We are a small firm that builds subsea equipment to order. A marine research institute needs a deep-sea work class ROV, a tethered vehicle with two arms and two drawers, to collect rock, sediment and animals from its ship.

1. It works at 6,000 m in sea water, and stands on deck between -10 and 45 °C.
2. The ship's umbilical is fixed: 19 mm, armoured, 4 kV three-phase at 400 Hz, 60 kW, three fibres. The vehicle is lifted on a separate line that ends in a shackle with a 38 mm pin.
3. It weighs at most 3,500 kg in air. It must float neutral with anything from nothing to 100 kg (weighed in water) of samples and tools aboard.
4. It fits the ship's hangar with arms folded and tools stowed: 4.2 m long, 2.4 m wide, 2.7 m high.
5. One arm does fine work: 45 kg at a reach of at least 1.6 m. The other holds and lifts: 181 kg at a reach of at least 1.2 m.
6. Each drawer gives at least 0.5 m² of floor, and the fine arm can set a sample down in one of them.
7. It carries the institute's suction sampler, 440 mm across with a 63 mm inlet. An arm picks up its nozzle and puts it back.
8. It moves ahead, astern, sideways and vertically, turns on the spot, and rises with the 181 kg load.
9. The crew can change any propulsion unit on deck in two hours with hand tools, from one kind of spare.
10. We build two a year. Build cost is to stay under EUR 2.5 million each, with no more than EUR 20,000 spent on dedicated tooling.
11. We are a welding and machining shop. We can't machine age-hardened stainless steel, and we have no moulding presses.

---

**What 6,000 m and 3,500 kg ask for**

The sea presses with 1,025 × 9.81 × 6,000 = 60 MPa, so every space is flooded, filled with oil at the sea's pressure, or walled for it. Foam that survives this weighs about 550 kg/m³ and lifts 1,025 - 550 = 475 kg per m³. Each kilogram of wet weight therefore costs 550 / 475 = 1.16 kg of foam.

That rules out a steel frame. Volume for volume, steel weighs 6,875 / 1,675 = 4.1 times as much in water as aluminium. The frame is welded 6061, and its closed tubes have flood and vent holes.

**Three hoops under a float**

A skid, a machinery deck and an upper hoop stand one above the other on posts. The float sits on top, so buoyancy is high and machinery low. Drawers and sampler ride in the skid, and the arms bolt to the deck's bow. The skid unbolts at four posts and two stays.

The tooling limit decides the processes. A mould for the float would swallow it, so the foam is routed from blocks and glued in layers. Frame parts are mostly sawn stock and laser-cut plate, and only the rails and the upper hoop are bent. Propellers are wax-pattern castings.

The lifting line takes a 316 bar, 120 × 20 mm with a 45 mm eye. At three times the estimated 3,950 kg, the eye section carries 116 kN / (75 × 20) = 77 MPa.

**Oil or thick walls**

A dry titanium housing round the transformer, 251 mm in inner radius and stressed to 400 MPa, needs 50 mm walls and ends of about 110 mm: over 400 kg. An oil-filled tank with 12 mm sides and 20 mm floor and lid takes about 64 kg of plate, because it sees only 0.55 bar over the sea. Motors and valve packs are oil-filled too, with compensators.

The four telemetry nodes are small enough to stay dry. Their 7075 bottles, 164 mm outside and 120 mm inside, see 2 × 60 × 82² / (82² - 60²) = 258 MPa of hoop stress, about two thirds of yield in bar this thick.

**Seven equal thrusters**

Four level thrusters stand 42° off the centre line, so they push ahead, sideways and in yaw. Three more lift: two in side notches of the float and one aft, so that the lift can be trimmed fore and aft.

Upright lift thrusters would blow onto the deck's machinery. Leaning 30° outward costs 1 - cos 30° = 13% of lift, but the side jets pass outside the deck. At an estimated 2 kN each they give 3 × 2 × cos 30° = 5.2 kN, against 1.8 kN for the 181 kg load.

Hydraulic thrusters would need a far larger pump. Frameless electric motors drive the 376 mm propellers directly, 60 N m at 1,000 rpm, or 6.3 kW each. Each unit is held by a pylon on two M12 screws, with one plug and one oil hose. One spare fits all seven places.

**Arms that share one cylinder section**

The grabber's shoulder must hold 181 × 9.81 × 1.372 = 2,440 N m plus the arm itself. Electric joints of that size would be heavy and costly, so the arms are hydraulic at 207 bar.

A 48 mm bore pushes 20.7 × 1,810 × 0.95 = 35.6 kN. At the grabber's lowest pose the lever is 95.7 mm: 3,410 N m against 2,380 from the load. A 40 mm bore would give 2,360 there and leave nothing for the arm's own weight. The six cylinders that swing the arms' joints all use this bore, one gland and one set of seals. Away from its ports, the barrel's hoop stress is highest at the gland's seal, 142 MPa. At the ports it is locally higher, so the barrels must be pressure-tested. The usual proof test at 1.5 times the pressure takes them to 213 MPa, and 316 yields at about 205, so they are made of duplex 2205, which yields at about 450 MPa but costs more.

| Axis | Available | Needed for the payload |
|---|---|---|
| Fine arm, shoulder lowest | 35.6 kN × 39.5 mm = 1,410 N m | 580 N m |
| Fine arm, shoulder at full reach | 35.6 kN × 64 mm = 2,280 N m | 760 N m |
| Fine arm, elbow, both ends | 35.6 kN × 27.5 mm = 980 N m | 425 N m |
| Forearm roll | 340 N m | 175 N m |
| Wrist pitch, pulling | 23.5 kN × 27.5 mm = 650 N m | 200 N m |
| Grabber boom, pulling | 17.2 kN | 1.8 kN and about 5 kN of guide friction |
| Drawers | 3 kN at 25 bar | friction only |

At full stroke the boom's acetal guides are 125 mm apart, and the outer one carries 1.78 kN × (872 + 125) / 125 = 14.2 kN, or about 5 MPa. The 80 × 6 mm tube sees 38 MPa.

The rods' 16 mm pins reach about 690 MPa in bending at stall. We buy them ground, in age-hardened steel that yields at 1,000 MPa, since we can't machine it. Pins we make are hardened 420 under nickel and hard chrome, because bare 420 would pit. Knuckles, forearm and side plates are 6061, milled, turned or laser-cut.

Both arms share one wrist: a bought gerotor motor turns a spindle in two thin angular contact bearings, and the spindle is also the jaw's cylinder.

The grabber's jaw works at 207 bar, which can press a bare O-ring into the gap behind it, and then the claws drop their load. So each O-ring in the palm and the jaw's oil tubes has a 1.4 mm PTFE back-up ring on the side away from the oil. The piston is pushed both ways and has one on each side, in a groove of 4.7 + 2 × 1.4 = 7.5 mm out of its 14 mm. The back-up rings are cut through at a slant, because a closed PTFE ring would not stretch over the edge of its groove.

**Somewhere to put the samples**

Plastic pallets slide in grooved HDPE rails with 600 mm of travel. One carries a box, the other a tray. The sampler stands in an aft crate. Its nozzle parks in a holster with a 120 mm funnel, so the arm may miss by 28 mm.

**Bought parts, cables and hoses**

Pump, valves, transformer, drives, lamps, cameras and sensors are bought. The umbilical ends on the front upper beam and feeds the tank, which gives 600 V for thrusters, pump and lamp dimmers, and 26 V for control, cameras and sensors. Fibres end in a telemetry hub.

Each arm has a valve pack with 16 hose ports, 24 × 22 mm apart so that JIC 4 nuts turn beside each other. The fine arm's wrist hoses pass through a rotary union at the forearm. The grabber's hang in a loop that pays out with the boom.

**Order of assembly**

Skid and porch are welded and bolted together, then drawers and crates go in. The main frame is welded, inspected and painted before foam is glued under its deck. Machinery and thrusters follow, and the frame is bolted to the skid. Then come arms, float, light rack and stays. The umbilical's termination goes down its shaft in the float last, ready potted, and comes out the same way.

**Check against the brief**

The model below still lacks the savings in mass and the ballast that can be shed at depth. Both hold up its release, unless the institute allows more mass and lets the thrusters hold the trim.

1. Depth and temperature: to be tested. The foam grade is rated to 6,000 m.
2. Umbilical and lifting line: the interfaces are met, as the 38 mm pin passes the 45 mm eye and the transformer takes 4 kV at 400 Hz. Power isn't shown yet, and needs a limit: thrusters 44 kW, pump 13.5 kW and lamps 1.8 kW make 59 kW before losses, so the control software must hold the thrusters to 35 kW of input while the pump runs. With 16.8 kW for the pump's inverter, 1.8 for the lamps and 0.8 at 26 V, that makes 54.4 kW and leaves 5.6 for losses in transformer and converter. Their makers must confirm those losses and the power factor before release.
3. Mass: missed, estimated at 3,950 kg, 13% over. Payload: met by the sum only for a load that is known before the dive, with nothing to spare, which a weighing in water must confirm. Without the two foam blocks beside the Doppler log it would be about 90 kg; their 22 L lift 22 × 0.475 = 10 kg more. Five 22 kg lead weights, 20 kg each in water, make way for 100 kg of samples and tools; four would give only 80. They are screwed down and can only come off on the ship, so until the samples are gathered the lift thrusters must hold the vehicle down, against up to 100 × 9.81 = 981 N. For samples gathered on the dive, neutral trim is therefore missed: it takes ballast that can be shed at depth, which isn't in the model yet, unless the institute agrees to the thrust. About 450 kg must go: each kilogram of aluminium taken off spares 0.72 kg of foam, so frame and housings must lose some 260 kg. If they can't, may the vehicle weigh more?
4. Hangar: met, about 3.75 × 2.13 × 2.43 m of the 4.2 × 2.4 × 2.7 m, hose and nozzle included.
5. Arms: reach met, 1,850 mm from the yaw axis to the fingertips and 1,372 mm from the shoulder to the claws' tips, against 1.6 and 1.2 m. The actuators carry 45 and 181 kg there; the structure is to be load-tested, and the jaws' seals need a pressure test before parts are ordered.
6. Drawers: floor met, 0.62 m² in the box and 0.64 m² in the tray, against 0.5 m² each. The fine arm reaches the box's floor on the layout; to be tested.
7. Sampler: carried; handling the nozzle is to be tested.
8. Movement: to be tested.
9. Thruster change: one spare is met, the two hours are to be tested. Aft, the 170 mm screws have only 80 mm between shelf and float, so the unit must be lowered about 80 mm off them. On the port side its duct comes off first, because the pump motor stands only about 30 mm below it.
10. Cost and tooling: not costed, so neither limit is shown; bought parts, our hours and the propellers' wax tooling must be added up before release. Routed foam, sawn and laser-cut stock and repeated units serve both.
11. Shop limits: met, as the age-hardened pins are bought ground and nothing we make needs a moulding press.

Some weak spots stay open. The grabber reaches neither the drawers nor the ground the skid stands on, and must be lowered before it swings outboard. We must ask the institute whether it has to lift from that ground, which would take a shoulder with more range downward; the control software must block the raised swing. The aft lift jet partly strikes the stern's rails and pushes the vehicle ahead, which the level thrusters must cancel. The lift lost there is still to be worked out, and the thruster's place or lean changed if too little is left.

design.py (build123d, millimetres) builds the pieces and their assembly, and ends with product, the parts list, where each made piece names the folder of its shop programs. Its other words: bodies: what moves as one, the first standing still; joins: how the copies of a body hold; joints: a tree, each at 0 in the pose drawn; stops: copies that meet at the end of a range; loops: pins that close a linkage; cables: drawn only; order: each copy with the way it comes from, and how far; show: about six seconds of the product at work; yearly: how many are made in a year; spec: the ratings, loads, sizes and flows of such a product; drives: what moves each axis; tools: tool points with their payload; balances: it walks, flies, swims or balances; tolerances: datums, sizes and fits that matter, by piece. Part 1 of 7:

FILE: design.py
"""KIEL 6000: an electric work class ROV with seven thrusters, two hydraulic arms and two drawers. x to port, y aft, z up."""

from functools import cache
from math import acos, asin, atan2, cos, degrees, hypot, pi, radians, sin, sqrt, tan

from build123d import *


UP, DOWN, PORT, STBD, AFT, FORE = (0, 0, 1), (0, 0, -1), (1, 0, 0), (-1, 0, 0), (0, 1, 0), (0, -1, 0)
PZ, NZ, PX, NX, PY, NY = UP, DOWN, PORT, STBD, AFT, FORE  # the same ways in a piece's own frame
SIDES = (1, -1)
CLEAR = {3: 3.4, 6: 6.6, 8: 9, 10: 11, 12: 13.5, 16: 17.5, 20: 22}
PITCH = {3: 0.5, 6: 1, 8: 1.25, 10: 1.5, 12: 1.75, 16: 2, 20: 2.5}


def polar(r, angle):
    return r * cos(radians(angle)), r * sin(radians(angle))


def ring_of(r, count, first=0):
    return [polar(r, first + 360 * k / count) for k in range(count)]


# ---- Frame: three hoops on posts
RAIL_X, RAIL_W, RAIL_H, RAIL_WALL, CHANNEL_WALL, BEAM_W, STAY_W = 870, 80, 100, 5, 8, 60, 40
INNER_X, OUTER_X = RAIL_X - RAIL_W / 2, RAIL_X + RAIL_W / 2
STERN_Y, STERN_R = 2480, 420
SKID_Z, DECK_Z, UPPER_Z = 75, 695, 1570
SKID_TOP, DECK_BOTTOM, DECK_TOP, UPPER_BOTTOM, UPPER_TOP = SKID_Z + 50, DECK_Z - 50, DECK_Z + 50, UPPER_Z - 50, UPPER_Z + 50
SKID_FRONT, DECK_FRONT, UPPER_FRONT = -50, 40, 1000
SKID_BEAMS, DECK_BEAMS, UPPER_BEAMS = (480, 980, 1480, 1980), (640, 1100, 1560, 2020), (1165, 1845)
BOW_BEAM_Y, HOOP_CAP_T = 90, 6
FLOOD_D, VENT_D, FLOOD_IN, RAIL_DRAINS = 14, 10, 90, (900, 1500)  # every hollow section floods and drains
RAIL_HOLES = range(500, 1800, 200)
SLEEVES, SLEEVE_PLAY = {"Post sleeve": (22, 4, RAIL_H), "Upright sleeve": (22, 4, RAIL_W), "Porch sleeve": (24, 3, BEAM_W), "Tie sleeve": (24, 3, RAIL_H), "Stay sleeve": (22, 4, STAY_W)}, 0.2  # across, wall, long
POST_D, POST_WALL, SKID_POSTS, BAY_POSTS, POST_CAP_T, POST_BOLTS = 76, 6, (130, 1940), (1165, 1750), 15, (-62, 62)
RUNNER_T, RUNNER_L, RUNNER_Y, RUNNER_SCREWS = 25, 2000, 1030, (-900, 0, 900)
GRATING_T, PORCH_GRATING_T, GRATING_PITCH, GRATING_EYE = 6, 10, 120, 88
RIVET_D, RIVET_L, RIVET_THREAD = 11, 17, 11  # rivet nuts M8 in the skid's beams
KEEL_X, KEEL_T, KEEL_Y, ANODE_SCREWS = 100, 10, (950, 1510), [(1140, 170), (1340, 170)]
APRON_T, APRON_FRONT, NOSE_HALF, NOSE_FRONT, NOSE_W = 10, -130, 215, -125, 40
PLATE_T, PLATE_FRONT, PLATE_BACK, WINDOW_D, WINDOW_PITCH = 10, 330, 2360, 140, 165
PLATE_TOP = DECK_TOP + PLATE_T
GIRDER_X, GIRDER_FRONT, STRINGER_X = 340, 400, 675
WEB_T, WEB_FRONT, LIFT_Y, LIFT_W, LIFT_T, LIFT_TOP, LIFT_BOLTS = 20, 900, 1050, 120, 20, 2410, (1400, 1480, 1560)
SPREADER_T, SPREADER_MIDDLE, SPREADER_END, GROMMET_AT, GROMMET_D = 20, 250, 100, (-75, 1430), 50
SHIM_T, LIFT_PAD_T, LIFT_PAD_H, LIFT_PAD_BOLTS = 2, 50, 140, (2170, 2250)
MOUNT_W, MOUNT_H, MOUNT_T, MOUNT_SCREWS = 200, 90, 20, [(x, z) for x in (-78, 78) for z in (-25, 25)]  # the termination's pad on the side of an upper beam
TERMINATION_R, TERMINATION_OUT, TERMINATION_DROP, TERMINATION_PLAY = 45, 60, 70, 10
TERMINATION_Y = UPPER_BEAMS[0] + BEAM_W / 2 + MOUNT_T + TERMINATION_OUT
UPRIGHT_T, UPRIGHT_BOLTS, UPRIGHT_INSERTS = 20, (160, 330), [(110, 1610), (315, 1565)]

# ---- Porch
PORCH_FRONT, PORCH_HALF, PORCH_H, PORCH_Z, PORCH_RAIL, PORCH_BACK_T, PORCH_BOLTS = -786, 870, 95, 82, 50, 15, (-690, 0, 690)
PORCH_TOP, PORCH_LUG_T = PORCH_Z + PORCH_H / 2, 12
STAY_FOOT, STAY_HEAD, STAY_END, STAY_HOLES = (-745, 165), (-5, 700), 25, 7
STAY_L, STAY_RISE = hypot(STAY_HEAD[0] - STAY_FOOT[0], STAY_HEAD[1] - STAY_FOOT[1]), degrees(atan2(STAY_HEAD[1] - STAY_FOOT[1], STAY_HEAD[0] - STAY_FOOT[0]))
BRACE_Y, BRACE_L, BRACE_W, BRACE_T, BRACE_RISE = -120, 385, 50, 8, 45
HOLSTER_WALL, LINER_L, LINER_BORE, LINER_NECK, FUNNEL_D, FUNNEL_FLARE, LINER_PEG = 3, 100, 65, 16, 120, 30, 25
COLLAR_D, COLLAR_SPAN, COLLAR_SCREW_Z, BAND_W, HOSE_D, HOSE_RIB, HOSE_PITCH = 78, (258, 335), 285, 12, 70, 5, 18
HOLSTER_AT, HOLSTER_L, NOZZLE_D, NOZZLE_SPAN, NOZZLE_LEAN, HANDLE_R, HANDLE_ROD, HANDLE_Z, STRUT_D, STRUT_LEAN = 215, 155, 63, (23, 360), 35, 105, 13, 310, 12, 45
STRUT_L = (HANDLE_R - NOZZLE_D / 2) / sin(radians(STRUT_LEAN))

# ---- Drawers and aft crates
DRAWER_X, DRAWER_W, DRAWER_L, DRAWER_H, DRAWER_FRONT, DRAWER_STROKE, TRAY_OUT = 475, 600, 1100, 450, -100, 600, 100
PALLET_Z, PALLET_T, PALLET_LIP, BOX_T, TRAY_H, TRAY_T, TRAY_R = 135, 15, 14, 10, 190, 3, 4
SLIDE_W, SLIDE_H, SLIDE_L, SLIDE_SCREWS = 40, 40, 1060, (-500, 0, 500)
SLIDE_XS = [s * (DRAWER_X + k * (DRAWER_W / 2 + 1 + SLIDE_W - 12)) for s in SIDES for k in SIDES]  # the screws' line
RAM_X, RAM_Z, RAM_SCREWS, RAM_FEET = 225, 170, (DRAWER_L + 30, DRAWER_L + 60), (-40, 40)
BOX_BOLTS, STRIP_H, STRIP_SCREWS = [(x, 315) for x in (-255, 0, 255)], 40, range(-240, 241, 120)
TRAY_POST, TRAY_POST_FOOT, TRAY_POST_SCREWS = 15, 10, range(20, 181, 40)
TRAY_SCREWS = [(x, y) for x in (-240, 240) for y in (80, DRAWER_L - 80)]
CRATE_X, CRATE_Y, CRATE_W, CRATE_L, CRATE_H, CRATE_T, CRATE_SCREWS = 555, 1600, 520, 840, 300, 8, (-200, 200)
SAMPLER_FEET, SAMPLER_INLET = [(0, -245), (0, 245)], (0, -170, 355)

# ---- Float: syntactic foam, in routed layers
FOAM_DENSITY, DEPTH_M = 550, 6000  # kg/m3, and the depth that the grade is rated to
FLOAT_X, FLOAT_R, EDGE_R, KNEE_R = 900, 25, 10, 40
CHIN_Y, CHIN_Z, KNEE_Z, BROW_Y, BROW_Z, LEDGE_Z, CROWN_Y, SEAM_Z, FLOAT_TOP = 50, 1512, 1813, -285, 1906, 1975, -220, 2100, 2300
BROW_SLOPE = degrees(atan2(BROW_Z - KNEE_Z, CHIN_Y - BROW_Y))
CHIN_TOP = KNEE_Z - 31  # under the knee's blend
CROWN_TOP, BLOCK_PLAY, LANE_HALF, FORE_BLOCK_BACK = 2315, 5, 120, 880  # blocks that fill the frame under the float and the deck
LOOM_Y, CLIP_R, CLIP_W, CLIP_ZS = 62, 19, 10, (1590, 1650, 1710)
NOTCH_Y, NOTCH_X, FLOAT_BACK, RECESS_HALF, RECESS_Y, GROOVE_X, GROOVE_R, GROOVE_DEEP = (380, 960), 370, 2520, 245, 200, 325, 42, 56
WELL_Y, WELL_R, SHAFT_HALF, SHAFT_DEPTH, SHAFT_R = (1870, 2410), 245, 95, 62, 45
UMBILICAL_SHAFT = (MOUNT_W / 2 + 15, TERMINATION_OUT + 5, 30)  # half across, half along, corner: the potted termination passes with its flange
TIE_X, TIE_L, TOP_BAR_W, TOP_BAR_T, TOP_BAR_SCREWS = 600, 840, 100, 15, (-30, 30)
CROWN_INSERTS, AFT_INSERTS, INSERT_D, INSERT_L, INSERT_TAP = [(-165, 2195), (255, 2195), (-25, 2025)], (1240, 1400, 2040), 25, 50, 32
AFT_INSERT_Z, LAYER_H = (SEAM_Z + FLOAT_TOP) / 2, (SEAM_Z - UPPER_TOP) / 2

# ---- Light rack
CHEEK_T, CHEEK_TOP, CHEEK_BACK, LIP_W, LIP_T, LIP_FRONT = 15, 2324, 2170, 25, 8, 300
CLEAT, CLEAT_T, CLEAT_SCREWS, CHEEK_SLOTS = 70, 15, [(y, z) for y in (-20, 20) for z in (-20, 20)], (-625, -335)
BUMPER_Y, BUMPER_Z, BUMPER_H, BUMPER_T, BUMPER_BAR_T, BUMPER_GAP, BUMPER_L, BUMPER_SCREWS = -890, 2203, 80, 46, 25, 25, 870, (-385, 0, 385)
LAMP_RAIL_Z, FRONT_RAIL_Y, REAR_RAIL_Y, SLOT_RAIL_W, SLOT_RAIL_T, SLOT_PITCH = 2200, -700, -480, 80, 40, 40
BROW_RAIL = (BROW_Y + SLOT_RAIL_T / 2, LEDGE_Z + SLOT_RAIL_W / 2)
GUARD_XS, GUARD_T, GUARD_D, GUARD_WALL, GUARD_PLUG_L, GUARD_TUBES = (-880, 0, 880), 15, 50, 4, 25, [(-850, 2332), (-520, 2390)]
HANGER_T, HANGER_R, HANGER_W, HANGER_FOOT, HANGER_DROPS, HANGER_SCREW = 6, 9, 50, 54, (80, 120, 150), 38
OPTICS = {"Flood lamp": (135, 200, 88), "Spot lamp": (75, 180, 52), "Zoom camera": (90, 250, 64), "Pilot camera": (70, 150, 46), "Survey camera": (110, 240, 76)}  # across, long, port
BOSS = 6
HUNG = [("Flood lamp", -815, FRONT_RAIL_Y, 120, 20, 1), ("Flood lamp", 775, FRONT_RAIL_Y, 120, 15, -1), ("Spot lamp", -630, FRONT_RAIL_Y, 150, 38, 1), ("Spot lamp", 610, FRONT_RAIL_Y, 150, 42, -1),
        ("Zoom camera", 400, FRONT_RAIL_Y, 80, 12, -1), ("Spot lamp", -420, REAR_RAIL_Y, 120, 55, -1), ("Pilot camera", 20, REAR_RAIL_Y, 120, 65, 1), ("Spot lamp", 470, REAR_RAIL_Y, 120, 60, -1),
        ("Pilot camera", -800, REAR_RAIL_Y, 120, 50, 1)]  # what, x, rail, drop, degrees down, the hanger's side
SUSPENDED = {"Sonar": -620, "Light bar": -235, "Flash": 745}  # under the rear rail
TRANSPONDER_X, CTD_SCREWS, HEAD_PLATE_SCREWS, BEACON_XS = -310, (-150, 110), (-45, 45), (-300, 300)

# ---- Camera heads
UPPER_HEAD, LOWER_HEAD, PEDESTAL_H, HEAD_PLATE_T, PAN_FOOT_R = (0, -60), (0, 30), 83, 15, 82
TILT_Z, TILT_FACE, PAN_SCREWS, TILT_SCREWS = 155, 96, [polar(72, angle) for angle in (60, 120, 240, 300)], (-25, 25)
CRADLE_T, CRADLE_R, CRADLE_W, CRADLE_RISE, CRADLE_REACH, CRADLE_CAMERAS, CAMERA_SCREWS = 5, 7, 80, 76, 130, (-85, 30), (-25, 25)
UPPER_TILT, LOWER_TILT, PEDESTAL_R, GUSSET_L, GUSSET_T = 35, 90, 50, 90, 8
CAGE_W, CAGE_H, CAGE_L, CAGE_T, CAGE_Y, CAGE_SCREWS, HOOD = 200, 270, 100, 8, -10, (-75, 75), (140, 230, 60)

# ---- Thrusters: z runs from the propeller to the motor, x to the pylon
VECTOR, FRONT_HUB, AFT_HUB, HUB_Z = 42, (425, 267), (520, 2170), UPPER_BOTTOM - 240
CANT, LIFT_OUT, SIDE_HUB_Y, SIDE_HUB_Z = 30, 252, 670, 1925  # the lift thrusters lean, and stand this far out from their beams, so that their jets pass outside the deck
STERN_HUB_Z = 1755  # the aft one blows out through the stern, between the upper hoop and the deck rail
DUCT_R, DUCT_HALF, THROAT_R, MOUTH_R, TAIL_R, PROP_R, PROP_PITCH, PROP_HUB_R, PROP_HALF, BLADES = 226, 100, 191, 218, 203, 188, 300, 35, 45, 3
BLADE_ROWS = [(26, 48, 14), (70, 84, 11), (115, 132, 8), (160, 172, 6), (190, 176, 4)]  # radius, width seen along the shaft, thickness
SPIDER_T, SPIDER_IN, SPIDER_OUT = 12, ring_of(78, 3, 60), ring_of(214, 3)
MOTOR_R, MOTOR_END, STATOR_R, STACK, ROTOR_R, CAP_T, CAP_SPIGOT, CAP_SCREWS, PLUG_AT, OIL_AT = 105, 370, 82, (180, 320), 56, 25, 22, ring_of(94, 6, 30), (-67, 0), (67, 0)
WAIST_R, SPOT_FACE_D, MOTOR_EARTH = 90, 17, (-40, 28)
MOTOR_BLEEDS = [(0, WAIST_R - 1, 153), (0, MOTOR_R - 1, 335), (180, 44, 74)]  # angle, seat, z: over both ends of a level motor, and close behind the seal of a lift motor
FRONT_BEARING, REAR_BEARING, FACE_SEAL, SEAL_HEAD = (35, 72, 17, 123), (30, 62, 16, 348), (31, 52, 12, 55), (29.2, 43, 28, 67)  # bore, outside, width, z
SEAL_ROOM_R, CIRCLIP_GROOVE, CIRCLIP_T = 24, (55, FACE_SEAL[3] - 2.15, 2.15), 2  # the groove is DIN 472's for a 52 bore: across, from, wide
PYLON_X, PYLON_Z, PYLON_W, PYLON_L, PYLON_SCREWS, SHELF_T = 240, 270, 70, 90, (-27, 27), 20
SHELF_W, RIB_T, RIB_H, STAND_RIBS, STAND_L = 130, 12, 70, 44, 110
KEY_W, KEY_H, KEY_L, KEY_SUNK, SHAFT_D = 8, 7, 50, 4, 25  # DIN 6885 for a 25 mm shaft

# ---- Machinery on the deck plate: places, then the feet of each
FOOT_T = 10
MACHINES = {
    "Thruster drive": ([*[(x, y) for x in (-430, -660) for y in (1790, 1600, 1410)], (705, 1775)], [(-85, 0), (85, 0)]),
    "Pump motor": ([(490, 2080)], [(x, y) for x in (-145, 145) for y in (-170, 170)]),
    "Oil filter": ([(740, 1270), (740, 1400)], [(-60, 0), (60, 0)]),
    "Junction box": ([(-660, 1210)], [(-100, 0), (100, 0)]),
    "Compensator": ([(-730, 985), (-730, 790), (-120, 1400), (120, 1400), (720, 1590), (540, 1440), (-540, 985)], [(0, -78), (0, 78)]),
    "Lamp dimmer": ([(190, 1030), (-190, 1030)], [(-72, 0), (72, 0)]),
    "Reservoir": ([(730, 960), (330, 1390)], [(0, -102), (0, 102)]),
    "Tool valve pack": ([(0, 790)], [(-165, 0), (165, 0)]),
    "Heading unit": ([(70, 490)], [(-125, 0), (125, 0)]),
    "Telemetry hub": ([(-440, 790)], [(-115, 0), (115, 0)]),
    "Trim weight": ([(-165, 2305), (165, 2305), (-450, 2130), (-450, 2245), (-450, 1970)], [(-140, 0), (140, 0)]),
}
MACHINE_H = {"Thruster drive": 380, "Junction box": 345, "Compensator": 351, "Reservoir": 470, "Oil filter": 300, "Heading unit": 180, "Lamp dimmer": 300, "Telemetry hub": 340}
PUMP_Z, PUMP_MOTOR_HALF = 150, 240
PUMP_SCREWS, PUMP_PILOT, PUMP_SHAFT = [(-73, 0), (73, 0)], (101.6, 9.7), (22.2, 41)  # SAE B two-bolt flange and shaft: across, long
LOG_Y, LOG_SCREWS = 2228, (-60, 60)
TANK_Y, TANK_W, TANK_L, TANK_H, TANK_WALL, TANK_FLOOR, LID_T, TANK_PORT_Z = 1870, 474, 634, 400, 12, 20, 20, 340
GASKET_FREE, GASKET_T = 3, 2.5  # as cut, and as squeezed
TANK_FEET = [(x * (TANK_W / 2 + 18), y) for x in SIDES for y in (-250, 250)]
LID_SIDE, LID_END, EARTH_STUD = range(-300, 301, 100), range(-150, 151, 100), (195, -210)
TANK_BLEED, TANK_DATA, FLOOR_STUD, DECK_STUD = (0, 280), (-100, -190), (TANK_W / 2 + 18, -180), (310, TANK_Y - 260)
EARTH_STUDS = {(-545, 1695): [("Thruster drive", k) for k in (0, 1, 3, 4)], (-500, 1280): [("Thruster drive", 2), ("Thruster drive", 5), ("Junction box", 0)], (730, 1930): [("Thruster drive", 6), ("Pump motor", 0)],
               (190, 905): [("Lamp dimmer", 0)], (-190, 905): [("Lamp dimmer", 1)]}  # studs in the deck plate, and the housings that are strapped to each
LID_SCREWS = [(s * (TANK_W - TANK_WALL) / 2, y) for s in SIDES for y in LID_SIDE] + [(x, s * (TANK_L - TANK_WALL) / 2) for s in SIDES for x in LID_END]
CORE_Y, CORE_FEET, CONVERTER_Y, CONVERTER_FEET = 90, [(x, y) for x in (-170, 170) for y in (-160, 160)], -205, [(-185, 0), (185, 0)]
TANK_PLUGS = [(x, -260) for x in (-150, -50, 50, 150)]
PACK_X, PACK_Y, PACK_L, PACK_W, PACK_H, PACK_WALL, PACK_Z, PACK_END_T = 550, 465, 400, 170, 150, 8, 170, 15
PACK_RODS, PACK_FEET, MANIFOLD_SCREWS, PACK_PLUG, PACK_OIL = [(y, PACK_Z + z) for y in (-97, 97) for z in (-60, 60)], (-85, 85), [(y, z) for y in (-61, 61) for z in (126, 190)], (0, 224), (45, 224)
MANIFOLD_HALF, MANIFOLD_BOTTOM, MANIFOLD_TOP, MANIFOLD_FLANGE, PACK_WINDOW, PORTS_Z = 72, 106, 180, 210, (98, 90, 8), 158
PACK_PORTS = [(24 * (column - 1.5), PORTS_Z + 22 * (row - 1.5)) for row in range(4) for column in range(4)]  # JIC 4 swivel nuts are 16.5 over their corners
PACK_LID, PACK_LID_T, PACK_HATCH, PACK_LID_SCREWS = (380, 166), 8, (330, 104), [(x, y) for x in range(-175, 176, 70) for y in (-66, 66)] + [(-177, 0), (177, 0)]
PACK_BLEED, BONDED_SEAL = (-130, 0), (6.7, 11, 1)  # in the lid, clear of the thruster over it; and a seal under each lid screw: bore, outside, thick
PACK_END_X, PACK_ROD_L = PACK_L / 2 + GASKET_T, 460
NODES, NODE_SCREWS, NODE_PLATE_T = [(x, z) for x in (-115, 115) for z in (1210, 1400)], [(-35, 0), (35, 0)], 15
NODE_R, NODE_BORE_R, NODE_L, NODE_FLOOR, NODE_LID_T, NODE_SPIGOT, NODE_LID_SCREWS, NODE_PLUGS = 82, 60, 220, 45, 28, 16, ring_of(71, 4, 45), ring_of(30, 4)
BOARD_L, BOARD_W, BOARD_T, BOARD_R, BOARD_HOLES, BOARD_GAP = 86, 74, 1.6, 3, [(x, y) for x in (-38, 38) for y in (-32, 32)], 10
INLET_AT, BUS_AT, OUTPUTS_AT = (-29, -27), (32, -17.5), [(8.4 * (k - 3.5), 28) for k in range(8)]  # pin 1 of the board's plugs

# ---- Arms: in each link x runs along it and y along its pins; yaw counts inboard
TIGHT, SNUG = 0.04, 0.016  # a bush's or dowel's interference in its seat, of which a ball bearing has half; and a bearing's on its ground shaft
PIN_D, PIN_HOLE, BUSH_BORE, BUSH_D, BUSH_FLANGE, DOWEL_D, JAW_PIN_D, JAW_PIN_HOLE = 20, 20.05, 20.14, 23, 1.4, 16, 10, 10.05
YAW_PIN_D, YAW_BUSH_D, BUSH_L, EYE_BUSH_L, ROD_BUSH_D, ROD_BUSH_L = 30, 34, 17, 50, 18, 25  # the grabber's yaw pivot, and the bushes of forks and cylinder eyes
NICKEL, CHROME = 0.02, 0.015  # plating on the hardened pieces
ROD_PIN_FLAT = (4.6, 1.5)  # for a set screw's dog point: long, deep
SENSOR_SCREW, SENSOR_H, SENSOR_EAR, PIN_FLOAT, DIMPLE = 26, 14, 6, 0.2, (4.2, 3)
LINK_GAP, FORK_W, FORK_SLOT, YAW_GAP, KNUCKLE_H, LUG_T = 60, 57, 29, 91, 87, 20
PRONG, YAW_PRONG = (FORK_W + FORK_SLOT) / 4, (KNUCKLE_H + FORK_SLOT) / 4
BORE, BARREL_D, ROD_D = 48, 57, 28
RAMS = {"Short": (96, 200.5), "Yaw": (96, 280.9), "Medium": (111, 214.5), "Long": (187, 308)}  # stroke, and closed length between the pins
BARRELS = {"Short": "Short barrel", "Yaw": "Short barrel", "Medium": "Medium barrel", "Long": "Long barrel"}
OIL_BAR, FINGER_BAR, DRAWER_BAR, COMPENSATED_BAR = 207, 105, 25, 0.55  # over the sea's pressure: the pump's, two relief valves' settings, and the compensators'
BARREL_FLOOR, PISTON_L, GLAND_IN, GLAND_HEAD, GLAND_THREAD, THREAD_L, FINE_PITCH = 17.5, 28, 29, 8, 52, 15, 1.5
NOSE_R, NOSE_L, GLAND_BORE, PORT_D, NIPPLE_L, ADAPTER_L, ADAPTER_STUD = 19, 5, 49.2, 7, 14, 16, 17
PISTON_SEAL, WEAR_BAND, ROD_SEAL, WIPER_W = (37, 8.8, 4.2), (44.9, 15, 4.2), (36, -9, 6.3), 5  # grooves: across, from, wide
LUG_BOSS_D, LUG_BOSS_L, RAM_BOSS_D, RAM_BOSS_L = 44, 16, 38, 24
CORD, GROOVE_W, GROOVE_DEPTH = 3.5, 4.7, 2.95
BACK_UP_T = 1.4  # a back-up ring behind each O-ring of the glands and jaws, on the side away from the oil
ANCHOR, LEVER, ORION_YAW_ANCHOR, GRABBER_YAW_ANCHOR = 250, 55, 103, 97  # a cylinder's base pin from the pivot, its lever, and the yaw cylinders' bearings from ahead
YAW_ANCHOR = 330  # the Orion's yaw barrel stands back, so that the arm swings past it to the port drawer
SHOULDER_ANCHOR, SHOULDER_LEVER, SHOULDER_BIAS, BOOM_BIAS = 268, 64, 6, 12  # the shoulders' levers are turned on, to push harder with the arms low
BASE_BACK, BASE_T, BASE_SPAN, BASE_BOLTS = 105, 20, (-120, 390), [(y, z) for y in (-100, 372) for z in (-22, 22)]
ARM_Y = BOW_BEAM_Y - BEAM_W / 2 - 2 * BASE_T - BASE_BACK
ORION_BASE, GRABBER_BASE = (-660, ARM_Y, 766), (690, ARM_Y, 722)
ORION_RANGE = {"yaw": (-47, 73), "shoulder": (-30, 90), "elbow": (-176, -56), "roll": (-135, 135), "pitch": (-60, 60)}
ORION_POSE = {"yaw": -14, "shoulder": 29, "elbow": -152, "roll": 0, "pitch": -10, "jaw": 4}
SHOULDER, UPPER_ARM, ARM_PLATE_T, ARM_HALF_H, SPINE, TIE = (128, 15), 830, 18, 55, (140, 690, 34, 59), (310, 520, -59, -34)
SPINE_SCREWS, TIE_SCREWS, ARM_SCREW_Z = (170, 415, 660), (335, 495), 46
ARM_POCKETS = [(70, 145), (155, 230), (306, 358), (368, 419), (429, 480), (490, 542), (618, 685), (695, 760)]
ELBOW_OFFSET, ELBOW_PAD, PAD_END, ELBOW_SCREWS, ROLL_R, ROLL_SPAN, ROLL_SCREWS = 155, (60, 80), 105, [(x, y) for x in (12, 90) for y in (-40, 40)], 75, (-10, 160), ring_of(65, 6)
FOREARM, FOREARM_R, FOREARM_FLANGE, FOREARM_FLOOR, WRIST_START = 320, 56, 14, -34, 70
GRABBER_RANGE = {"yaw": (-67, 38), "shoulder": (-15, 90)}
GRABBER_POSE = {"yaw": 0, "shoulder": 90}
BOOM_PIVOT, BOOM_LEVER, BOOM_YAW_LEVER, BOOM_EYE, BOOM_OFFSET, BOOM_PLATE_T = (125, 63), 120, 60, (390, -45), 65, 20
SLEEVE, SLEEVE_WALL, SLEEVE_SPAN, BOOM, BOOM_WALL, BOOM_SPAN, BOOM_FLANGE_T, BOOM_STROKE = 120, 8, (50, 520), 80, 6, (50, 532), 15, 305
BOOM_PINS, GUIDE_L, GUIDE_PLAY, GUIDE_SCREWS, BOOM_SCREWS = (30, 505), 40, 0.5, (-20, 20), [(x, BOOM_OFFSET + z) for x in (130, 290, 450) for z in (-38, 38)]
BOOM_DOWELS, BOOM_DOWEL_L = [(90, BOOM_OFFSET - 38), (490, BOOM_OFFSET + 38)], SLEEVE_WALL + BOOM_PLATE_T  # they carry the shoulder's reaction from the plates into the sleeve

# ---- Wrists and jaws: z along the wrist, the jaws open along x
WRIST_R, WRIST_L, WRIST_SCREWS, SPINDLE_END, SPINDLE_FLANGE_R, PALM_SCREWS = 65, 150, ring_of(58, 4, 45), 163, 62, [(x, y) for x in (-18, 0, 18) for y in (-51, 51)]
GEROTOR_R, GEROTOR_L, TAIL_D, TAIL_FLATS, WRIST_BEARING, WRIST_BEARINGS_Z, LOCK_THREAD, LIP_SEAL = 52, 60, 30, 25, (80, 100, 10), (74, 124), 78, (90, 110, 8, 141)
GEROTOR_STEP, GEROTOR_NOSE, GEROTOR_SEAL_Z, PORT_SEAT_R, PORT_WINDOW, PORT_ROWS, STAY_SEAT_R = 50, 101, 55.5, 50, 20, (13, 37), 57
TRANSFER_D, TRANSFER_L, TRANSFER_SEAT, TRANSFER_SEAL_Z, TRANSFER_CORD, TRANSFERS = 8, 21.6, 11, 5, 1.5, [(-22, 0), (30, 0)]
JAW_BORE, JAW_ROD, JAW_PISTON_L, PALM_T, PALM_SPIGOT, PALM_BORE, JAW_STUD, JAW_PIVOT = 60, 22, 14, 14, 14, 72, (16, 22), (40, 44)
CRANK, LOBE_D, LOBE_BACK, CROSSHEAD_HALF, CRANK_T = 24, 16, 10.3, 18, 24
JAW_LINK, JAW_OFFSET, LINK_T, FINGER_HALF, FINGER_L = 62, (-28, 38), 6, 24, 119
CARRIER_T, NARROW_T, CLAW_T, CLAW_HALF, CLAW_SCREWS, CLAW_TIP, CLAW_OPEN = 56, 18, 18, 42, [(10, 100), (10, 140)], (-92, 313), 32.6
CLAW_PIVOT, CLAW_CRANK, CLAW_W, CLAW_TEETH = (52, 44), 36.5, 28, 40
CRANK_LEAN, CLAW_LEAN = [degrees(asin(LOBE_BACK / crank)) for crank in (CRANK, CLAW_CRANK)]
JAW_DEPTH = PALM_SPIGOT + 2 * LOBE_BACK + JAW_PISTON_L


# ======================================================================== sketches and features
def at(origin, z=UP, x=None):
    return Location(Plane(origin=origin, x_dir=x, z_dir=z))


def outline(*corners):
    """A face through corners (x, y), or (x, y, radius) where one is rounded."""
    edges, ends = [], []
    for before, corner, after in zip(corners[-1:] + corners[:-1], corners, corners[1:] + corners[:1]):
        point = Vector(*corner[:2])
        a, b = (Vector(*before[:2]) - point).normalized(), (Vector(*after[:2]) - point).normalized()
        r, half = corner[2] if len(corner) > 2 else 0, radians(a.get_angle(b)) / 2
        ends.append((point + a * (r / tan(half)), point + (a + b).normalized() * (r / sin(half) - r), point + b * (r / tan(half))) if r else (point,))
    for this, following in zip(ends, ends[1:] + ends[:1]):
        edges += [Edge.make_three_point_arc(*this)] if len(this) == 3 else []
        edges += [Edge.make_line(this[-1], following[0])] if (this[-1] - following[0]).length > 1e-4 else []
    return Face(Wire(edges))


def belt(*circles):
    """A face whose edge runs anticlockwise round circles (x, y, r): r = 0 is a corner, a negative r a hollow."""
    runs, edges = [], []
    for (x0, y0, r0), (x1, y1, r1) in zip(circles, circles[1:] + circles[:1]):
        way = atan2(y1 - y0, x1 - x0) - asin((r1 - r0) / hypot(x1 - x0, y1 - y0))
        runs.append((way, (x0 + r0 * sin(way), y0 - r0 * cos(way)), (x1 + r1 * sin(way), y1 - r1 * cos(way))))
    for (x, y, r), (arrive, _, first), (leave, last, end) in zip(circles, runs[-1:] + runs[:-1], runs):
        if r:
            middle = arrive + ((leave - arrive) % (2 * pi) if r > 0 else -((arrive - leave) % (2 * pi))) / 2
            edges.append(Edge.make_three_point_arc(first, (x + r * sin(middle), y - r * cos(middle)), last))
        edges.append(Edge.make_line(last, end))
    return Face(Wire(edges))


def oblong(x0, x1, y0, y1, r=0):
    return outline((x0, y0, r), (x1, y0, r), (x1, y1, r), (x0, y1, r))


def centred(w, h, r=0):
    return oblong(-w / 2, w / 2, -h / 2, h / 2, r)


def disc(d, x=0, y=0):
    return Face(Wire.make_circle(d / 2, Plane((x, y, 0))))


def hexagon(flats):
    return outline(*ring_of(flats / sqrt(3), 6))


def hollow(outer, *inner):
    return Face(outer.outer_wire(), [f.outer_wire() for f in inner])


def box_section(w, h, wall):
    return hollow(centred(w, h), centred(w - 2 * wall, h - 2 * wall))


def tube_section(d, wall):
    return hollow(disc(d), disc(d - 2 * wall))


def channel_corners(w, h, wall):
    """A channel that opens toward +x."""
    return [(-w / 2, -h / 2), (w / 2, -h / 2), (w / 2, wall - h / 2), (wall - w / 2, wall - h / 2), (wall - w / 2, h / 2 - wall), (w / 2, h / 2 - wall), (w / 2, h / 2), (-w / 2, h / 2)]


def prism(sketches, low, high, plane=Plane.XY, mode=Mode.ADD):
    """Extrudes sketches that are drawn on a plane, from low to high along its normal."""
    sketches = sketches if isinstance(sketches, list) else [sketches]
    extrude([plane.offset(low) * s for s in sketches], amount=high - low, dir=plane.z_dir, mode=mode)


def pocket(sketches, low, high, plane=Plane.XY):
    prism(sketches, low, high, plane, Mode.SUBTRACT)


def spin(profile, mode=Mode.ADD):
    """Revolves corners (r, z) about z."""
    revolve(Plane.XZ * outline(*profile), Axis.Z, mode=mode)


def holes(d, depth, way, points):
    with Locations(*[Plane(origin=p, z_dir=way) for p in points]):
        Cylinder(d / 2, depth, align=(Align.CENTER, Align.CENTER, Align.MIN), mode=Mode.SUBTRACT)


def level(points, z=0):
    return [(p[0], p[1], z) for p in points]


def through(d, points):
    """Holes through a flat piece."""
    holes(d, 1000, PZ, level(points, -500))


def across(d, points):
    """Holes along y, at (x, z)."""
    holes(d, 400, PY, [(x, -200, z) for x, z in points])


def groove(r, z, depth, below=0, above=0):
    """The corners of an O-ring's groove in a skin of radius r, toward +z; a negative depth sinks it. below, above: room for back-up rings."""
    low, high = z - GROOVE_W / 2 - below, z + GROOVE_W / 2 + above
    return [(r, low), (r + depth, low), (r + depth, high), (r, high)]


def seal_groove(r, size, base=0):
    """The corners of a groove (across, from, wide) in a skin of radius r, toward +z."""
    d, z, wide = size
    return [(r, base + z), (d / 2, base + z), (d / 2, base + z + wide), (r, base + z + wide)]


def radial(d, depth, r, places):
    """Holes toward the axis from a radius, at (angle, z)."""
    return [(d, depth, (*polar(-1, angle), 0), [(*polar(r, angle), z)]) for angle, z in places]


def seat(bearing):
    """The radius of a bearing's housing."""
    return (bearing[1] - TIGHT / 2) / 2


def lever_angle(anchor, lever, span):
    """The angle between anchor and lever in the middle of a joint's range, which gives both ends the same leverage."""
    return degrees(acos(lever * cos(radians(span[1] - span[0]) / 2) / anchor))


def middle(span):
    return (span[0] + span[1]) / 2


SQUARE = lever_angle(ANCHOR, LEVER, ORION_RANGE["yaw"])
ORION_YAW_PIN, GRABBER_YAW_PIN = polar(YAW_ANCHOR, ORION_YAW_ANCHOR), polar(ANCHOR, GRABBER_YAW_ANCHOR)
ORION_YAW_EYE = polar(LEVER, ORION_YAW_ANCHOR + lever_angle(YAW_ANCHOR, LEVER, ORION_RANGE["yaw"]) - middle(ORION_RANGE["yaw"]))
SHOULDER_EYE = tuple(a + b for a, b in zip(SHOULDER, polar(SHOULDER_LEVER, middle(ORION_RANGE["shoulder"]) - SQUARE - SHOULDER_BIAS)))
ELBOW_EYE = polar(LEVER, SQUARE - 180 - middle(ORION_RANGE["elbow"]))
WRIST_EYE = polar(LEVER, SQUARE - 90)
GRABBER_YAW_EYE = polar(BOOM_YAW_LEVER, -GRABBER_YAW_ANCHOR - lever_angle(ANCHOR, BOOM_YAW_LEVER, GRABBER_RANGE["yaw"]) - 2 + middle(GRABBER_RANGE["yaw"]))
BOOM_FOOT = tuple(a + b for a, b in zip(BOOM_PIVOT, polar(BOOM_LEVER, middle(GRABBER_RANGE["shoulder"]) + degrees(atan2(*BOOM_EYE[::-1])) - BOOM_BIAS - lever_angle(hypot(*BOOM_EYE), BOOM_LEVER, GRABBER_RANGE["shoulder"]))))
FINGER_LEVER, CLAW_LEVER = (JAW_PIVOT, CRANK, CRANK_LEAN), (CLAW_PIVOT, CLAW_CRANK, CLAW_LEAN)


def lobe_at(lever):
    return polar(lever[1], 180 + lever[2])


def jaw_travel(lever, angle):
    return LOBE_BACK + lever[1] * sin(radians(angle - lever[2]))


FRONT_THRUSTERS = [at((s * FRONT_HUB[0], FRONT_HUB[1], HUB_Z), (s * sin(radians(VECTOR)), cos(radians(VECTOR)), 0), UP) for s in SIDES]
AFT_THRUSTERS = [at((s * AFT_HUB[0], AFT_HUB[1], HUB_Z), (s * sin(radians(VECTOR)), -cos(radians(VECTOR)), 0), UP) for s in SIDES]
LIFT_ROOTS = [at((s * (GIRDER_X + BEAM_W / 2), SIDE_HUB_Y, 0), UP, (s, 0, 0)) for s in SIDES] + [at((0, UPPER_BEAMS[1] + BEAM_W / 2, 0), UP, AFT)]  # x points out from the beam's side
LIFT_THRUSTERS = [root * Pos(LIFT_OUT, 0, z) * Rot(0, 180 - CANT, 0) for root, z in zip(LIFT_ROOTS, (SIDE_HUB_Z, SIDE_HUB_Z, STERN_HUB_Z))]


def spot(frame, point):
    return tuple((frame * Pos(*point)).position)


def heading(frame, way):
    return tuple(Vector(spot(frame, way)) - frame.position)


def pylon_screws(thruster):
    return [spot(thruster, (PYLON_X, 0, PYLON_Z + z)) for z in PYLON_SCREWS]


# ======================================================================== frame
def hoop(section, front, whole=False):
    """Sweeps a section, whose x points outboard, to the middle of the stern or right round it."""
    with BuildLine() as path:
        FilletPolyline((RAIL_X, front), (RAIL_X, STERN_Y), *([(-RAIL_X, STERN_Y), (-RAIL_X, front)] if whole else [(0, STERN_Y)]), radius=STERN_R)
    sweep(Plane((RAIL_X, front, 0), x_dir=PORT, z_dir=FORE) * section, path.wire())


HOOP_CHANNEL = channel_corners(RAIL_W, RAIL_H, CHANNEL_WALL)
BOW_CHANNEL = channel_corners(BEAM_W, RAIL_H, 6)
NOSE_CHANNEL = channel_corners(NOSE_W, RAIL_H, 6)
PORCH_CHANNEL = channel_corners(PORCH_RAIL, PORCH_H, 6)


def sleeve_hole(name):
    return SLEEVES[name][0] + SLEEVE_PLAY


def crush_sleeve(name):
    """A tube that is welded through a box section, and bears a bolt's pull."""
    d, wall, length = SLEEVES[name]
    prism(tube_section(d, wall), 0, length)


def make_post_sleeve():
    with BuildPart() as part:
        crush_sleeve("Post sleeve")
    return part.part


def make_upright_sleeve():
    with BuildPart() as part:
        crush_sleeve("Upright sleeve")
    return part.part


def make_porch_sleeve():
    with BuildPart() as part:
        crush_sleeve("Porch sleeve")
    return part.part


def make_tie_sleeve():
    with BuildPart() as part:
        crush_sleeve("Tie sleeve")
    return part.part


def make_stay_sleeve():
    with BuildPart() as part:
        crush_sleeve("Stay sleeve")
    return part.part


def make_skid_rail():
    with BuildPart() as part:
        hoop(outline(*HOOP_CHANNEL), SKID_FRONT + BEAM_W)
        through(8, [(RAIL_X, RUNNER_Y + y) for y in RUNNER_SCREWS])
    return part.part


def make_deck_rail():
    with BuildPart() as part:
        hoop(box_section(RAIL_W, RAIL_H, RAIL_WALL), DECK_FRONT)
        through(sleeve_hole("Post sleeve"), [(RAIL_X, y + dy) for y in SKID_POSTS for dy in POST_BOLTS])
        holes(sleeve_hole("Upright sleeve"), RAIL_W, PORT, [(INNER_X, y, 0) for y in UPRIGHT_BOLTS])
        through(FLOOD_D, [(RAIL_X, y) for y in RAIL_DRAINS])
        holes(FLOOD_D, RAIL_WALL, STBD, [(OUTER_X, y, 0) for y in RAIL_HOLES])
    return part.part


def make_upper_hoop():
    with BuildPart() as part:
        hoop(outline(*HOOP_CHANNEL), UPPER_FRONT, True)
    return part.part


def make_hoop_cap():
    with BuildPart() as part:
        prism(centred(RAIL_W, RAIL_H, 2), 0, HOOP_CAP_T)
    return part.part


def beam(length):
    """A beam's box tube along z, with its top toward +y."""
    prism(box_section(BEAM_W, RAIL_H, RAIL_WALL), -length / 2, length / 2)


def flooded_beam(length):
    """A beam that is welded shut at both ends: the sea comes in through its floor, and the air leaves high in its sides."""
    ends = [s * (length / 2 - FLOOD_IN) for s in SIDES]
    beam(length)
    holes(FLOOD_D, RAIL_WALL, PY, [(0, -RAIL_H / 2, z) for z in ends])
    holes(VENT_D, BEAM_W, PX, [(-BEAM_W / 2, RAIL_H / 2 - 15, z) for z in ends])


def rivet_holes(places):
    holes(RIVET_D, RAIL_WALL, NY, [(0, RAIL_H / 2, z) for z in places])


def make_skid_front_beam():
    with BuildPart() as part:
        beam(2 * OUTER_X)
        rivet_holes(SLIDE_XS)
        holes(sleeve_hole("Porch sleeve"), BEAM_W, PX, [(-BEAM_W / 2, PORCH_Z - SKID_Z, z) for z in PORCH_BOLTS])
    return part.part


def make_drawer_beam():
    with BuildPart() as part:
        flooded_beam(2 * INNER_X)
        rivet_holes(SLIDE_XS)
    return part.part


def make_crate_beam():
    with BuildPart() as part:
        flooded_beam(2 * INNER_X)
        rivet_holes([s * (CRATE_X + x) for s in SIDES for x in CRATE_SCREWS] + [s * RAM_X + x for s in SIDES for x in RAM_FEET])
    return part.part


def make_deck_beam():
    with BuildPart() as part:
        flooded_beam(2 * INNER_X)
    return part.part


def make_upper_beam():
    with BuildPart() as part:
        flooded_beam(2 * INNER_X)
        across(sleeve_hole("Tie sleeve"), [(0, s * TIE_X) for s in SIDES])
    return part.part


GIRDER_BACK = UPPER_BEAMS[0] - BEAM_W / 2


def make_girder():
    with BuildPart() as part:
        beam(GIRDER_BACK - GIRDER_FRONT)
    return part.part


STRINGER_SPAN = (BOW_BEAM_Y + BEAM_W / 2, DECK_BEAMS[0] - BEAM_W / 2)


def make_arm_stringer():  # takes an arm's moment off the bow beam
    with BuildPart() as part:
        flooded_beam(STRINGER_SPAN[1] - STRINGER_SPAN[0])
    return part.part


def make_bow_beam():
    with BuildPart() as part:
        prism(outline(*BOW_CHANNEL), -INNER_X, INNER_X)
    return part.part


def make_nose_beam():
    with BuildPart() as part:
        prism(outline(*NOSE_CHANNEL), -NOSE_HALF, NOSE_HALF)
    return part.part


def make_nose_side():
    with BuildPart() as part:
        prism(outline(*NOSE_CHANNEL), 0, BOW_BEAM_Y - BEAM_W / 2 - NOSE_FRONT - NOSE_W)
    return part.part


def make_nose_plate():
    with BuildPart() as part:
        prism(outline((-NOSE_HALF + 10, -10, 10), (-80, -45, 20), (80, -45, 20), (NOSE_HALF - 10, -10, 10), (NOSE_HALF - 10, 110, 10), (-NOSE_HALF + 10, 110, 10)), 0, PLATE_T)
        through(40, [LOWER_HEAD])  # drains the pedestal
    return part.part


def post(length):
    prism(tube_section(POST_D, POST_WALL), 0, length)
    across(VENT_D, [(0, 25), (0, length - 25)])


def make_skid_post():
    with BuildPart() as part:
        post(DECK_BOTTOM - SKID_TOP - POST_CAP_T)
    return part.part


def make_bay_post():
    with BuildPart() as part:
        post(UPPER_BOTTOM - DECK_TOP)
    return part.part


def make_post_cap():
    with BuildPart() as part:
        prism(centred(RAIL_W, 170, 10), 0, POST_CAP_T)
        through(12, [(0, y) for y in POST_BOLTS])
    return part.part


def make_runner():
    with BuildPart() as part:
        prism(centred(RAIL_W, RUNNER_T), -RUNNER_L / 2, RUNNER_L / 2)
        across(CLEAR[8], [(0, z) for z in RUNNER_SCREWS])
        holes(18, 12, PY, [(0, -RUNNER_T / 2, z) for z in RUNNER_SCREWS])
    return part.part


def grating(width, length, columns, rows, t):
    """A plate with square eyes, and slits in the bars between their columns."""
    xs, ys = [(k - (columns - 1) / 2) * GRATING_PITCH for k in range(columns)], [(k - (rows - 1) / 2) * GRATING_PITCH for k in range(rows)]
    eyes = [Pos(x, y) * centred(GRATING_EYE, GRATING_EYE, 6) for x in xs for y in ys]
    slits = [Pos(x + GRATING_PITCH / 2, y) * centred(10, GRATING_EYE, 3) for x in xs[:-1] for y in ys]
    prism(hollow(centred(width, length), *eyes, *slits), 0, t)

def make_skid_grating():
    with BuildPart() as part:
        grating(2 * INNER_X, SKID_BEAMS[0] - SKID_FRONT - BEAM_W / 2 - BEAM_W, 13, 3, GRATING_T)
    return part.part


def lattice(x0, x1, y0, y1, bar):
    """Four three-cornered windows round a cross."""
    x, y, gap = (x0 + x1) / 2, (y0 + y1) / 2, bar * 0.7
    return [outline((x0 + gap, y0, 12), (x1 - gap, y0, 12), (x, y - gap, 12)), outline((x1, y0 + gap, 12), (x1, y1 - gap, 12), (x + gap, y, 12)),
            outline((x1 - gap, y1, 12), (x0 + gap, y1, 12), (x, y + gap, 12)), outline((x0, y1 - gap, 12), (x0, y0 + gap, 12), (x - gap, y, 12))]


def make_keel_plate():
    with BuildPart() as part:
        prism(oblong(*KEEL_Y, SKID_TOP, DECK_BOTTOM), 0, KEEL_T)
        pocket([w for y in (KEEL_Y[0], middle(KEEL_Y) - 15) for w in lattice(y + 35, y + 270, 230, 605, 40)], 0, KEEL_T)
        through(8, ANODE_SCREWS)
    return part.part


def make_apron():
    back = BOW_BEAM_Y + BEAM_W / 2 - 10
    with BuildPart() as part:
        prism(outline((-INNER_X, back), (-INNER_X, 10, 20), (-720, APRON_FRONT, 200), (720, APRON_FRONT, 200), (INNER_X, 10, 20), (INNER_X, back)), 0, APRON_T)
        pocket([outline((s * 250, -95, 10), (s * 520, -95, 10), (s * 250, 0, 10)) for s in SIDES] + [outline((s * 590, -85, 10), (s * 590, 10, 10), (s * 320, 10, 10)) for s in SIDES], 0, APRON_T)
        through(8, [(x, CAGE_Y) for x in CAGE_SCREWS])
    return part.part


def make_arm_mount():
    with BuildPart() as part:
        prism(oblong(*BASE_SPAN, DECK_BOTTOM, ORION_BASE[2] + 80), 0, BASE_T)
        through(12, {(y, base[2] + z) for base in (ORION_BASE, GRABBER_BASE) for y, z in BASE_BOLTS})
    return part.part


def machine_feet(name):
    places, feet = MACHINES[name]
    return [(x + dx, y + dy) for x, y in places for dx, dy in feet]


PACK_FOOT_HOLES = [(s * PACK_X + e * (PACK_END_X + PACK_END_T / 2), PACK_Y + y) for s in SIDES for e in SIDES for y in PACK_FEET]


def make_deck_plate():
    tapped = [p for name in MACHINES for p in machine_feet(name)] + [(x, TANK_Y + y) for x, y in TANK_FEET] + [DECK_STUD, *EARTH_STUDS]
    plain = PACK_FOOT_HOLES + [(x, LOG_Y) for x in LOG_SCREWS]
    grid = [(i * WINDOW_PITCH, PLATE_FRONT + 110 + k * WINDOW_PITCH) for i in range(-4, 5) for k in range(11)]
    windows = [(x, y) for x, y in grid if all(hypot(x - u, y - v) > WINDOW_D / 2 + 16 for u, v in tapped + plain) and not (x == 0 and WEB_FRONT - WINDOW_D < y < GIRDER_BACK + WINDOW_D)]
    with BuildPart() as part:
        prism(hollow(outline((-INNER_X + 10, PLATE_FRONT), (INNER_X - 10, PLATE_FRONT), (INNER_X - 10, PLATE_BACK, 330), (-INNER_X + 10, PLATE_BACK, 330)), *[disc(WINDOW_D, *p) for p in windows]), 0, PLATE_T)
        through(8, tapped)
        through(CLEAR[8], plain)
    return part.part


def make_lift_web():
    with BuildPart() as part:
        prism(oblong(WEB_FRONT, GIRDER_BACK, PLATE_TOP, UPPER_TOP - 10), 0, WEB_T)
        pocket([w for z in (PLATE_TOP + 45, PLATE_TOP + 315) for w in lattice(WEB_FRONT + 35, GIRDER_BACK - 35, z, z + 235, 35)], 0, WEB_T)
        through(CLEAR[20], [(LIFT_Y, z) for z in LIFT_BOLTS])
    return part.part


def make_lift_spreader():  # carries the lift from the webs out to the posts
    half = [(150, -SPREADER_MIDDLE, 300), (INNER_X, -SPREADER_END, 10), (INNER_X, 0), (TIE_X + 35, 0), (TIE_X + 35, -70, 25), (TIE_X - 35, -70, 25), (TIE_X - 35, 0)]
    with BuildPart() as part:
        prism(Pos(0, UPPER_BOTTOM) * outline(*half, *[(-x, *rest) for x, *rest in half[::-1]]), 0, SPREADER_T)
        through(GROMMET_D, [GROMMET_AT])
    return part.part


def make_node_plate():
    with BuildPart() as part:
        prism(oblong(-200, 200, 1120, 1490, 30), 0, NODE_PLATE_T)
        through(CLEAR[8], [(x + dx, z + dz) for x, z in NODES for dx, dz in NODE_SCREWS])
    return part.part


def make_lift_bar():
    with BuildPart() as part:
        prism(belt((LIFT_Y - LIFT_W / 2, LIFT_BOLTS[0] - 50, 0), (LIFT_Y + LIFT_W / 2, LIFT_BOLTS[0] - 50, 0), (LIFT_Y, LIFT_TOP - LIFT_W / 2, LIFT_W / 2)), 0, LIFT_T)
        through(CLEAR[20], [(LIFT_Y, z) for z in LIFT_BOLTS])
        through(CLEAR[16], [(LIFT_Y, z) for z in LIFT_PAD_BOLTS])
        through(45, [(LIFT_Y, LIFT_TOP - LIFT_W / 2)])  # for the launch line's shackle
    return part.part


def make_lift_shim():  # cut from the sheet that takes up the gap between the welded webs; it keeps the steel off the aluminium
    with BuildPart() as part:
        prism(oblong(LIFT_Y - LIFT_W / 2, LIFT_Y + LIFT_W / 2, LIFT_BOLTS[0] - 50, UPPER_TOP - 10, 5), 0, SHIM_T)
        through(CLEAR[20], [(LIFT_Y, z) for z in LIFT_BOLTS])
    return part.part


LIFT_PAD_Z, LIFT_PAD_SUNK = middle(LIFT_PAD_BOLTS), 22


def make_lift_pad():  # fills the float's shaft just under the eye, so that a slanted pull goes into the float and not into the bar
    half = SHAFT_HALF - 2
    with BuildPart() as part:
        prism(outline((0, -half), (LIFT_PAD_T, -half, SHAFT_R - 2), (LIFT_PAD_T, half, SHAFT_R - 2), (0, half)), -LIFT_PAD_H / 2, LIFT_PAD_H / 2)
        for d, depth in ((CLEAR[16], LIFT_PAD_T), (40, LIFT_PAD_SUNK)):
            holes(d, depth, NX, [(LIFT_PAD_T, 0, z - LIFT_PAD_Z) for z in LIFT_PAD_BOLTS])
    return part.part


def make_mount_pad():
    with BuildPart() as part:
        prism(centred(MOUNT_W, MOUNT_H, 8), 0, MOUNT_T)
        through(12, MOUNT_SCREWS)
    return part.part


FRONT_SHELF, AFT_SHELF = [spot(frames[0], (0, 0, PYLON_Z))[:2] for frames in (FRONT_THRUSTERS, AFT_THRUSTERS)]
FRONT_REACH, AFT_REACH = FRONT_SHELF[0] - GIRDER_X - BEAM_W / 2, AFT_SHELF[1] - UPPER_BEAMS[1] - BEAM_W / 2


def make_front_shelf():
    x, y = FRONT_SHELF
    with BuildPart() as part:
        prism(outline((x - FRONT_REACH, y - SHELF_W / 2), (x + 60, y - SHELF_W / 2, 20), (x + 60, y + SHELF_W / 2, 20), (x - FRONT_REACH, y + SHELF_W / 2)), 0, SHELF_T)
        through(CLEAR[12], pylon_screws(FRONT_THRUSTERS[0]))
    return part.part


def make_aft_shelf():
    x, y = AFT_SHELF
    with BuildPart() as part:
        prism(outline((x + SHELF_W / 2, y - AFT_REACH), (x + SHELF_W / 2, y + 60, 20), (x - SHELF_W / 2, y + 60, 20), (x - SHELF_W / 2, y - AFT_REACH)), 0, SHELF_T)
        through(CLEAR[12], pylon_screws(AFT_THRUSTERS[0]))
    return part.part


def rib(length, high=RIB_H, t=RIB_T):
    prism(outline((0, 0), (length, 0), (length, 12), (15, high), (0, high)), 0, t)


def make_front_rib():
    with BuildPart() as part:
        rib(FRONT_REACH + 35)
    return part.part


def make_aft_rib():
    with BuildPart() as part:
        rib(AFT_REACH + 35)
    return part.part


def make_thruster_stand():  # the leaning seat of a lift thruster's pylon
    with BuildPart() as part:
        prism(centred(STAND_L, SHELF_W, 8), 0, SHELF_T)
        through(CLEAR[12], [(x, 0) for x in PYLON_SCREWS])
    return part.part


def stand_rib(hub_z):
    """Runs from the whole height of a beam's side to the back of a stand."""
    foot = Vector(LIFT_OUT, hub_z) + Vector(polar(PYLON_X + SHELF_T, 180 + CANT)) + Vector(polar(PYLON_Z + STAND_L / 2, CANT - 90))
    heel = foot + Vector(polar(30, 180 + CANT))
    prism(outline((0, UPPER_BOTTOM), (heel.X, heel.Y, 15), (foot.X, foot.Y), (foot.X - (UPPER_TOP - foot.Y) * tan(radians(CANT)), UPPER_TOP), (0, UPPER_TOP)), 0, RIB_T)


def make_stand_rib():
    with BuildPart() as part:
        stand_rib(SIDE_HUB_Z)
    return part.part


def make_stern_rib():
    with BuildPart() as part:
        stand_rib(STERN_HUB_Z)
    return part.part


def make_upright():
    with BuildPart() as part:
        prism(outline((-40, 645, 15), (385, 645, 15), (385, 790, 40), (315, 900, 80), (315, 1330, 80), (385, 1450, 40), (385, 1675, 15), (45, 1675, 15), (45, 1450, 40), (110, 1330, 80), (85, 950, 200), (-40, 760, 40)), 0, UPRIGHT_T)
        pocket([oblong(155, 270, z, z + 105, 18) for z in (925, 1065, 1205)] + [outline((120, 1470, 18), (160, 1350, 18), (270, 1350, 18), (315, 1470, 18)), outline((80, 780, 18), (320, 780, 18), (270, 890, 18), (140, 890, 18))], 0, UPRIGHT_T)
        through(CLEAR[12], [(y, DECK_Z) for y in UPRIGHT_BOLTS] + UPRIGHT_INSERTS + [STAY_HEAD])
    return part.part


# ======================================================================== porch and suction nozzle
PORCH_BACK = SKID_FRONT - PORCH_BACK_T
PORCH_SIDE_L = PORCH_BACK - PORCH_FRONT - PORCH_RAIL
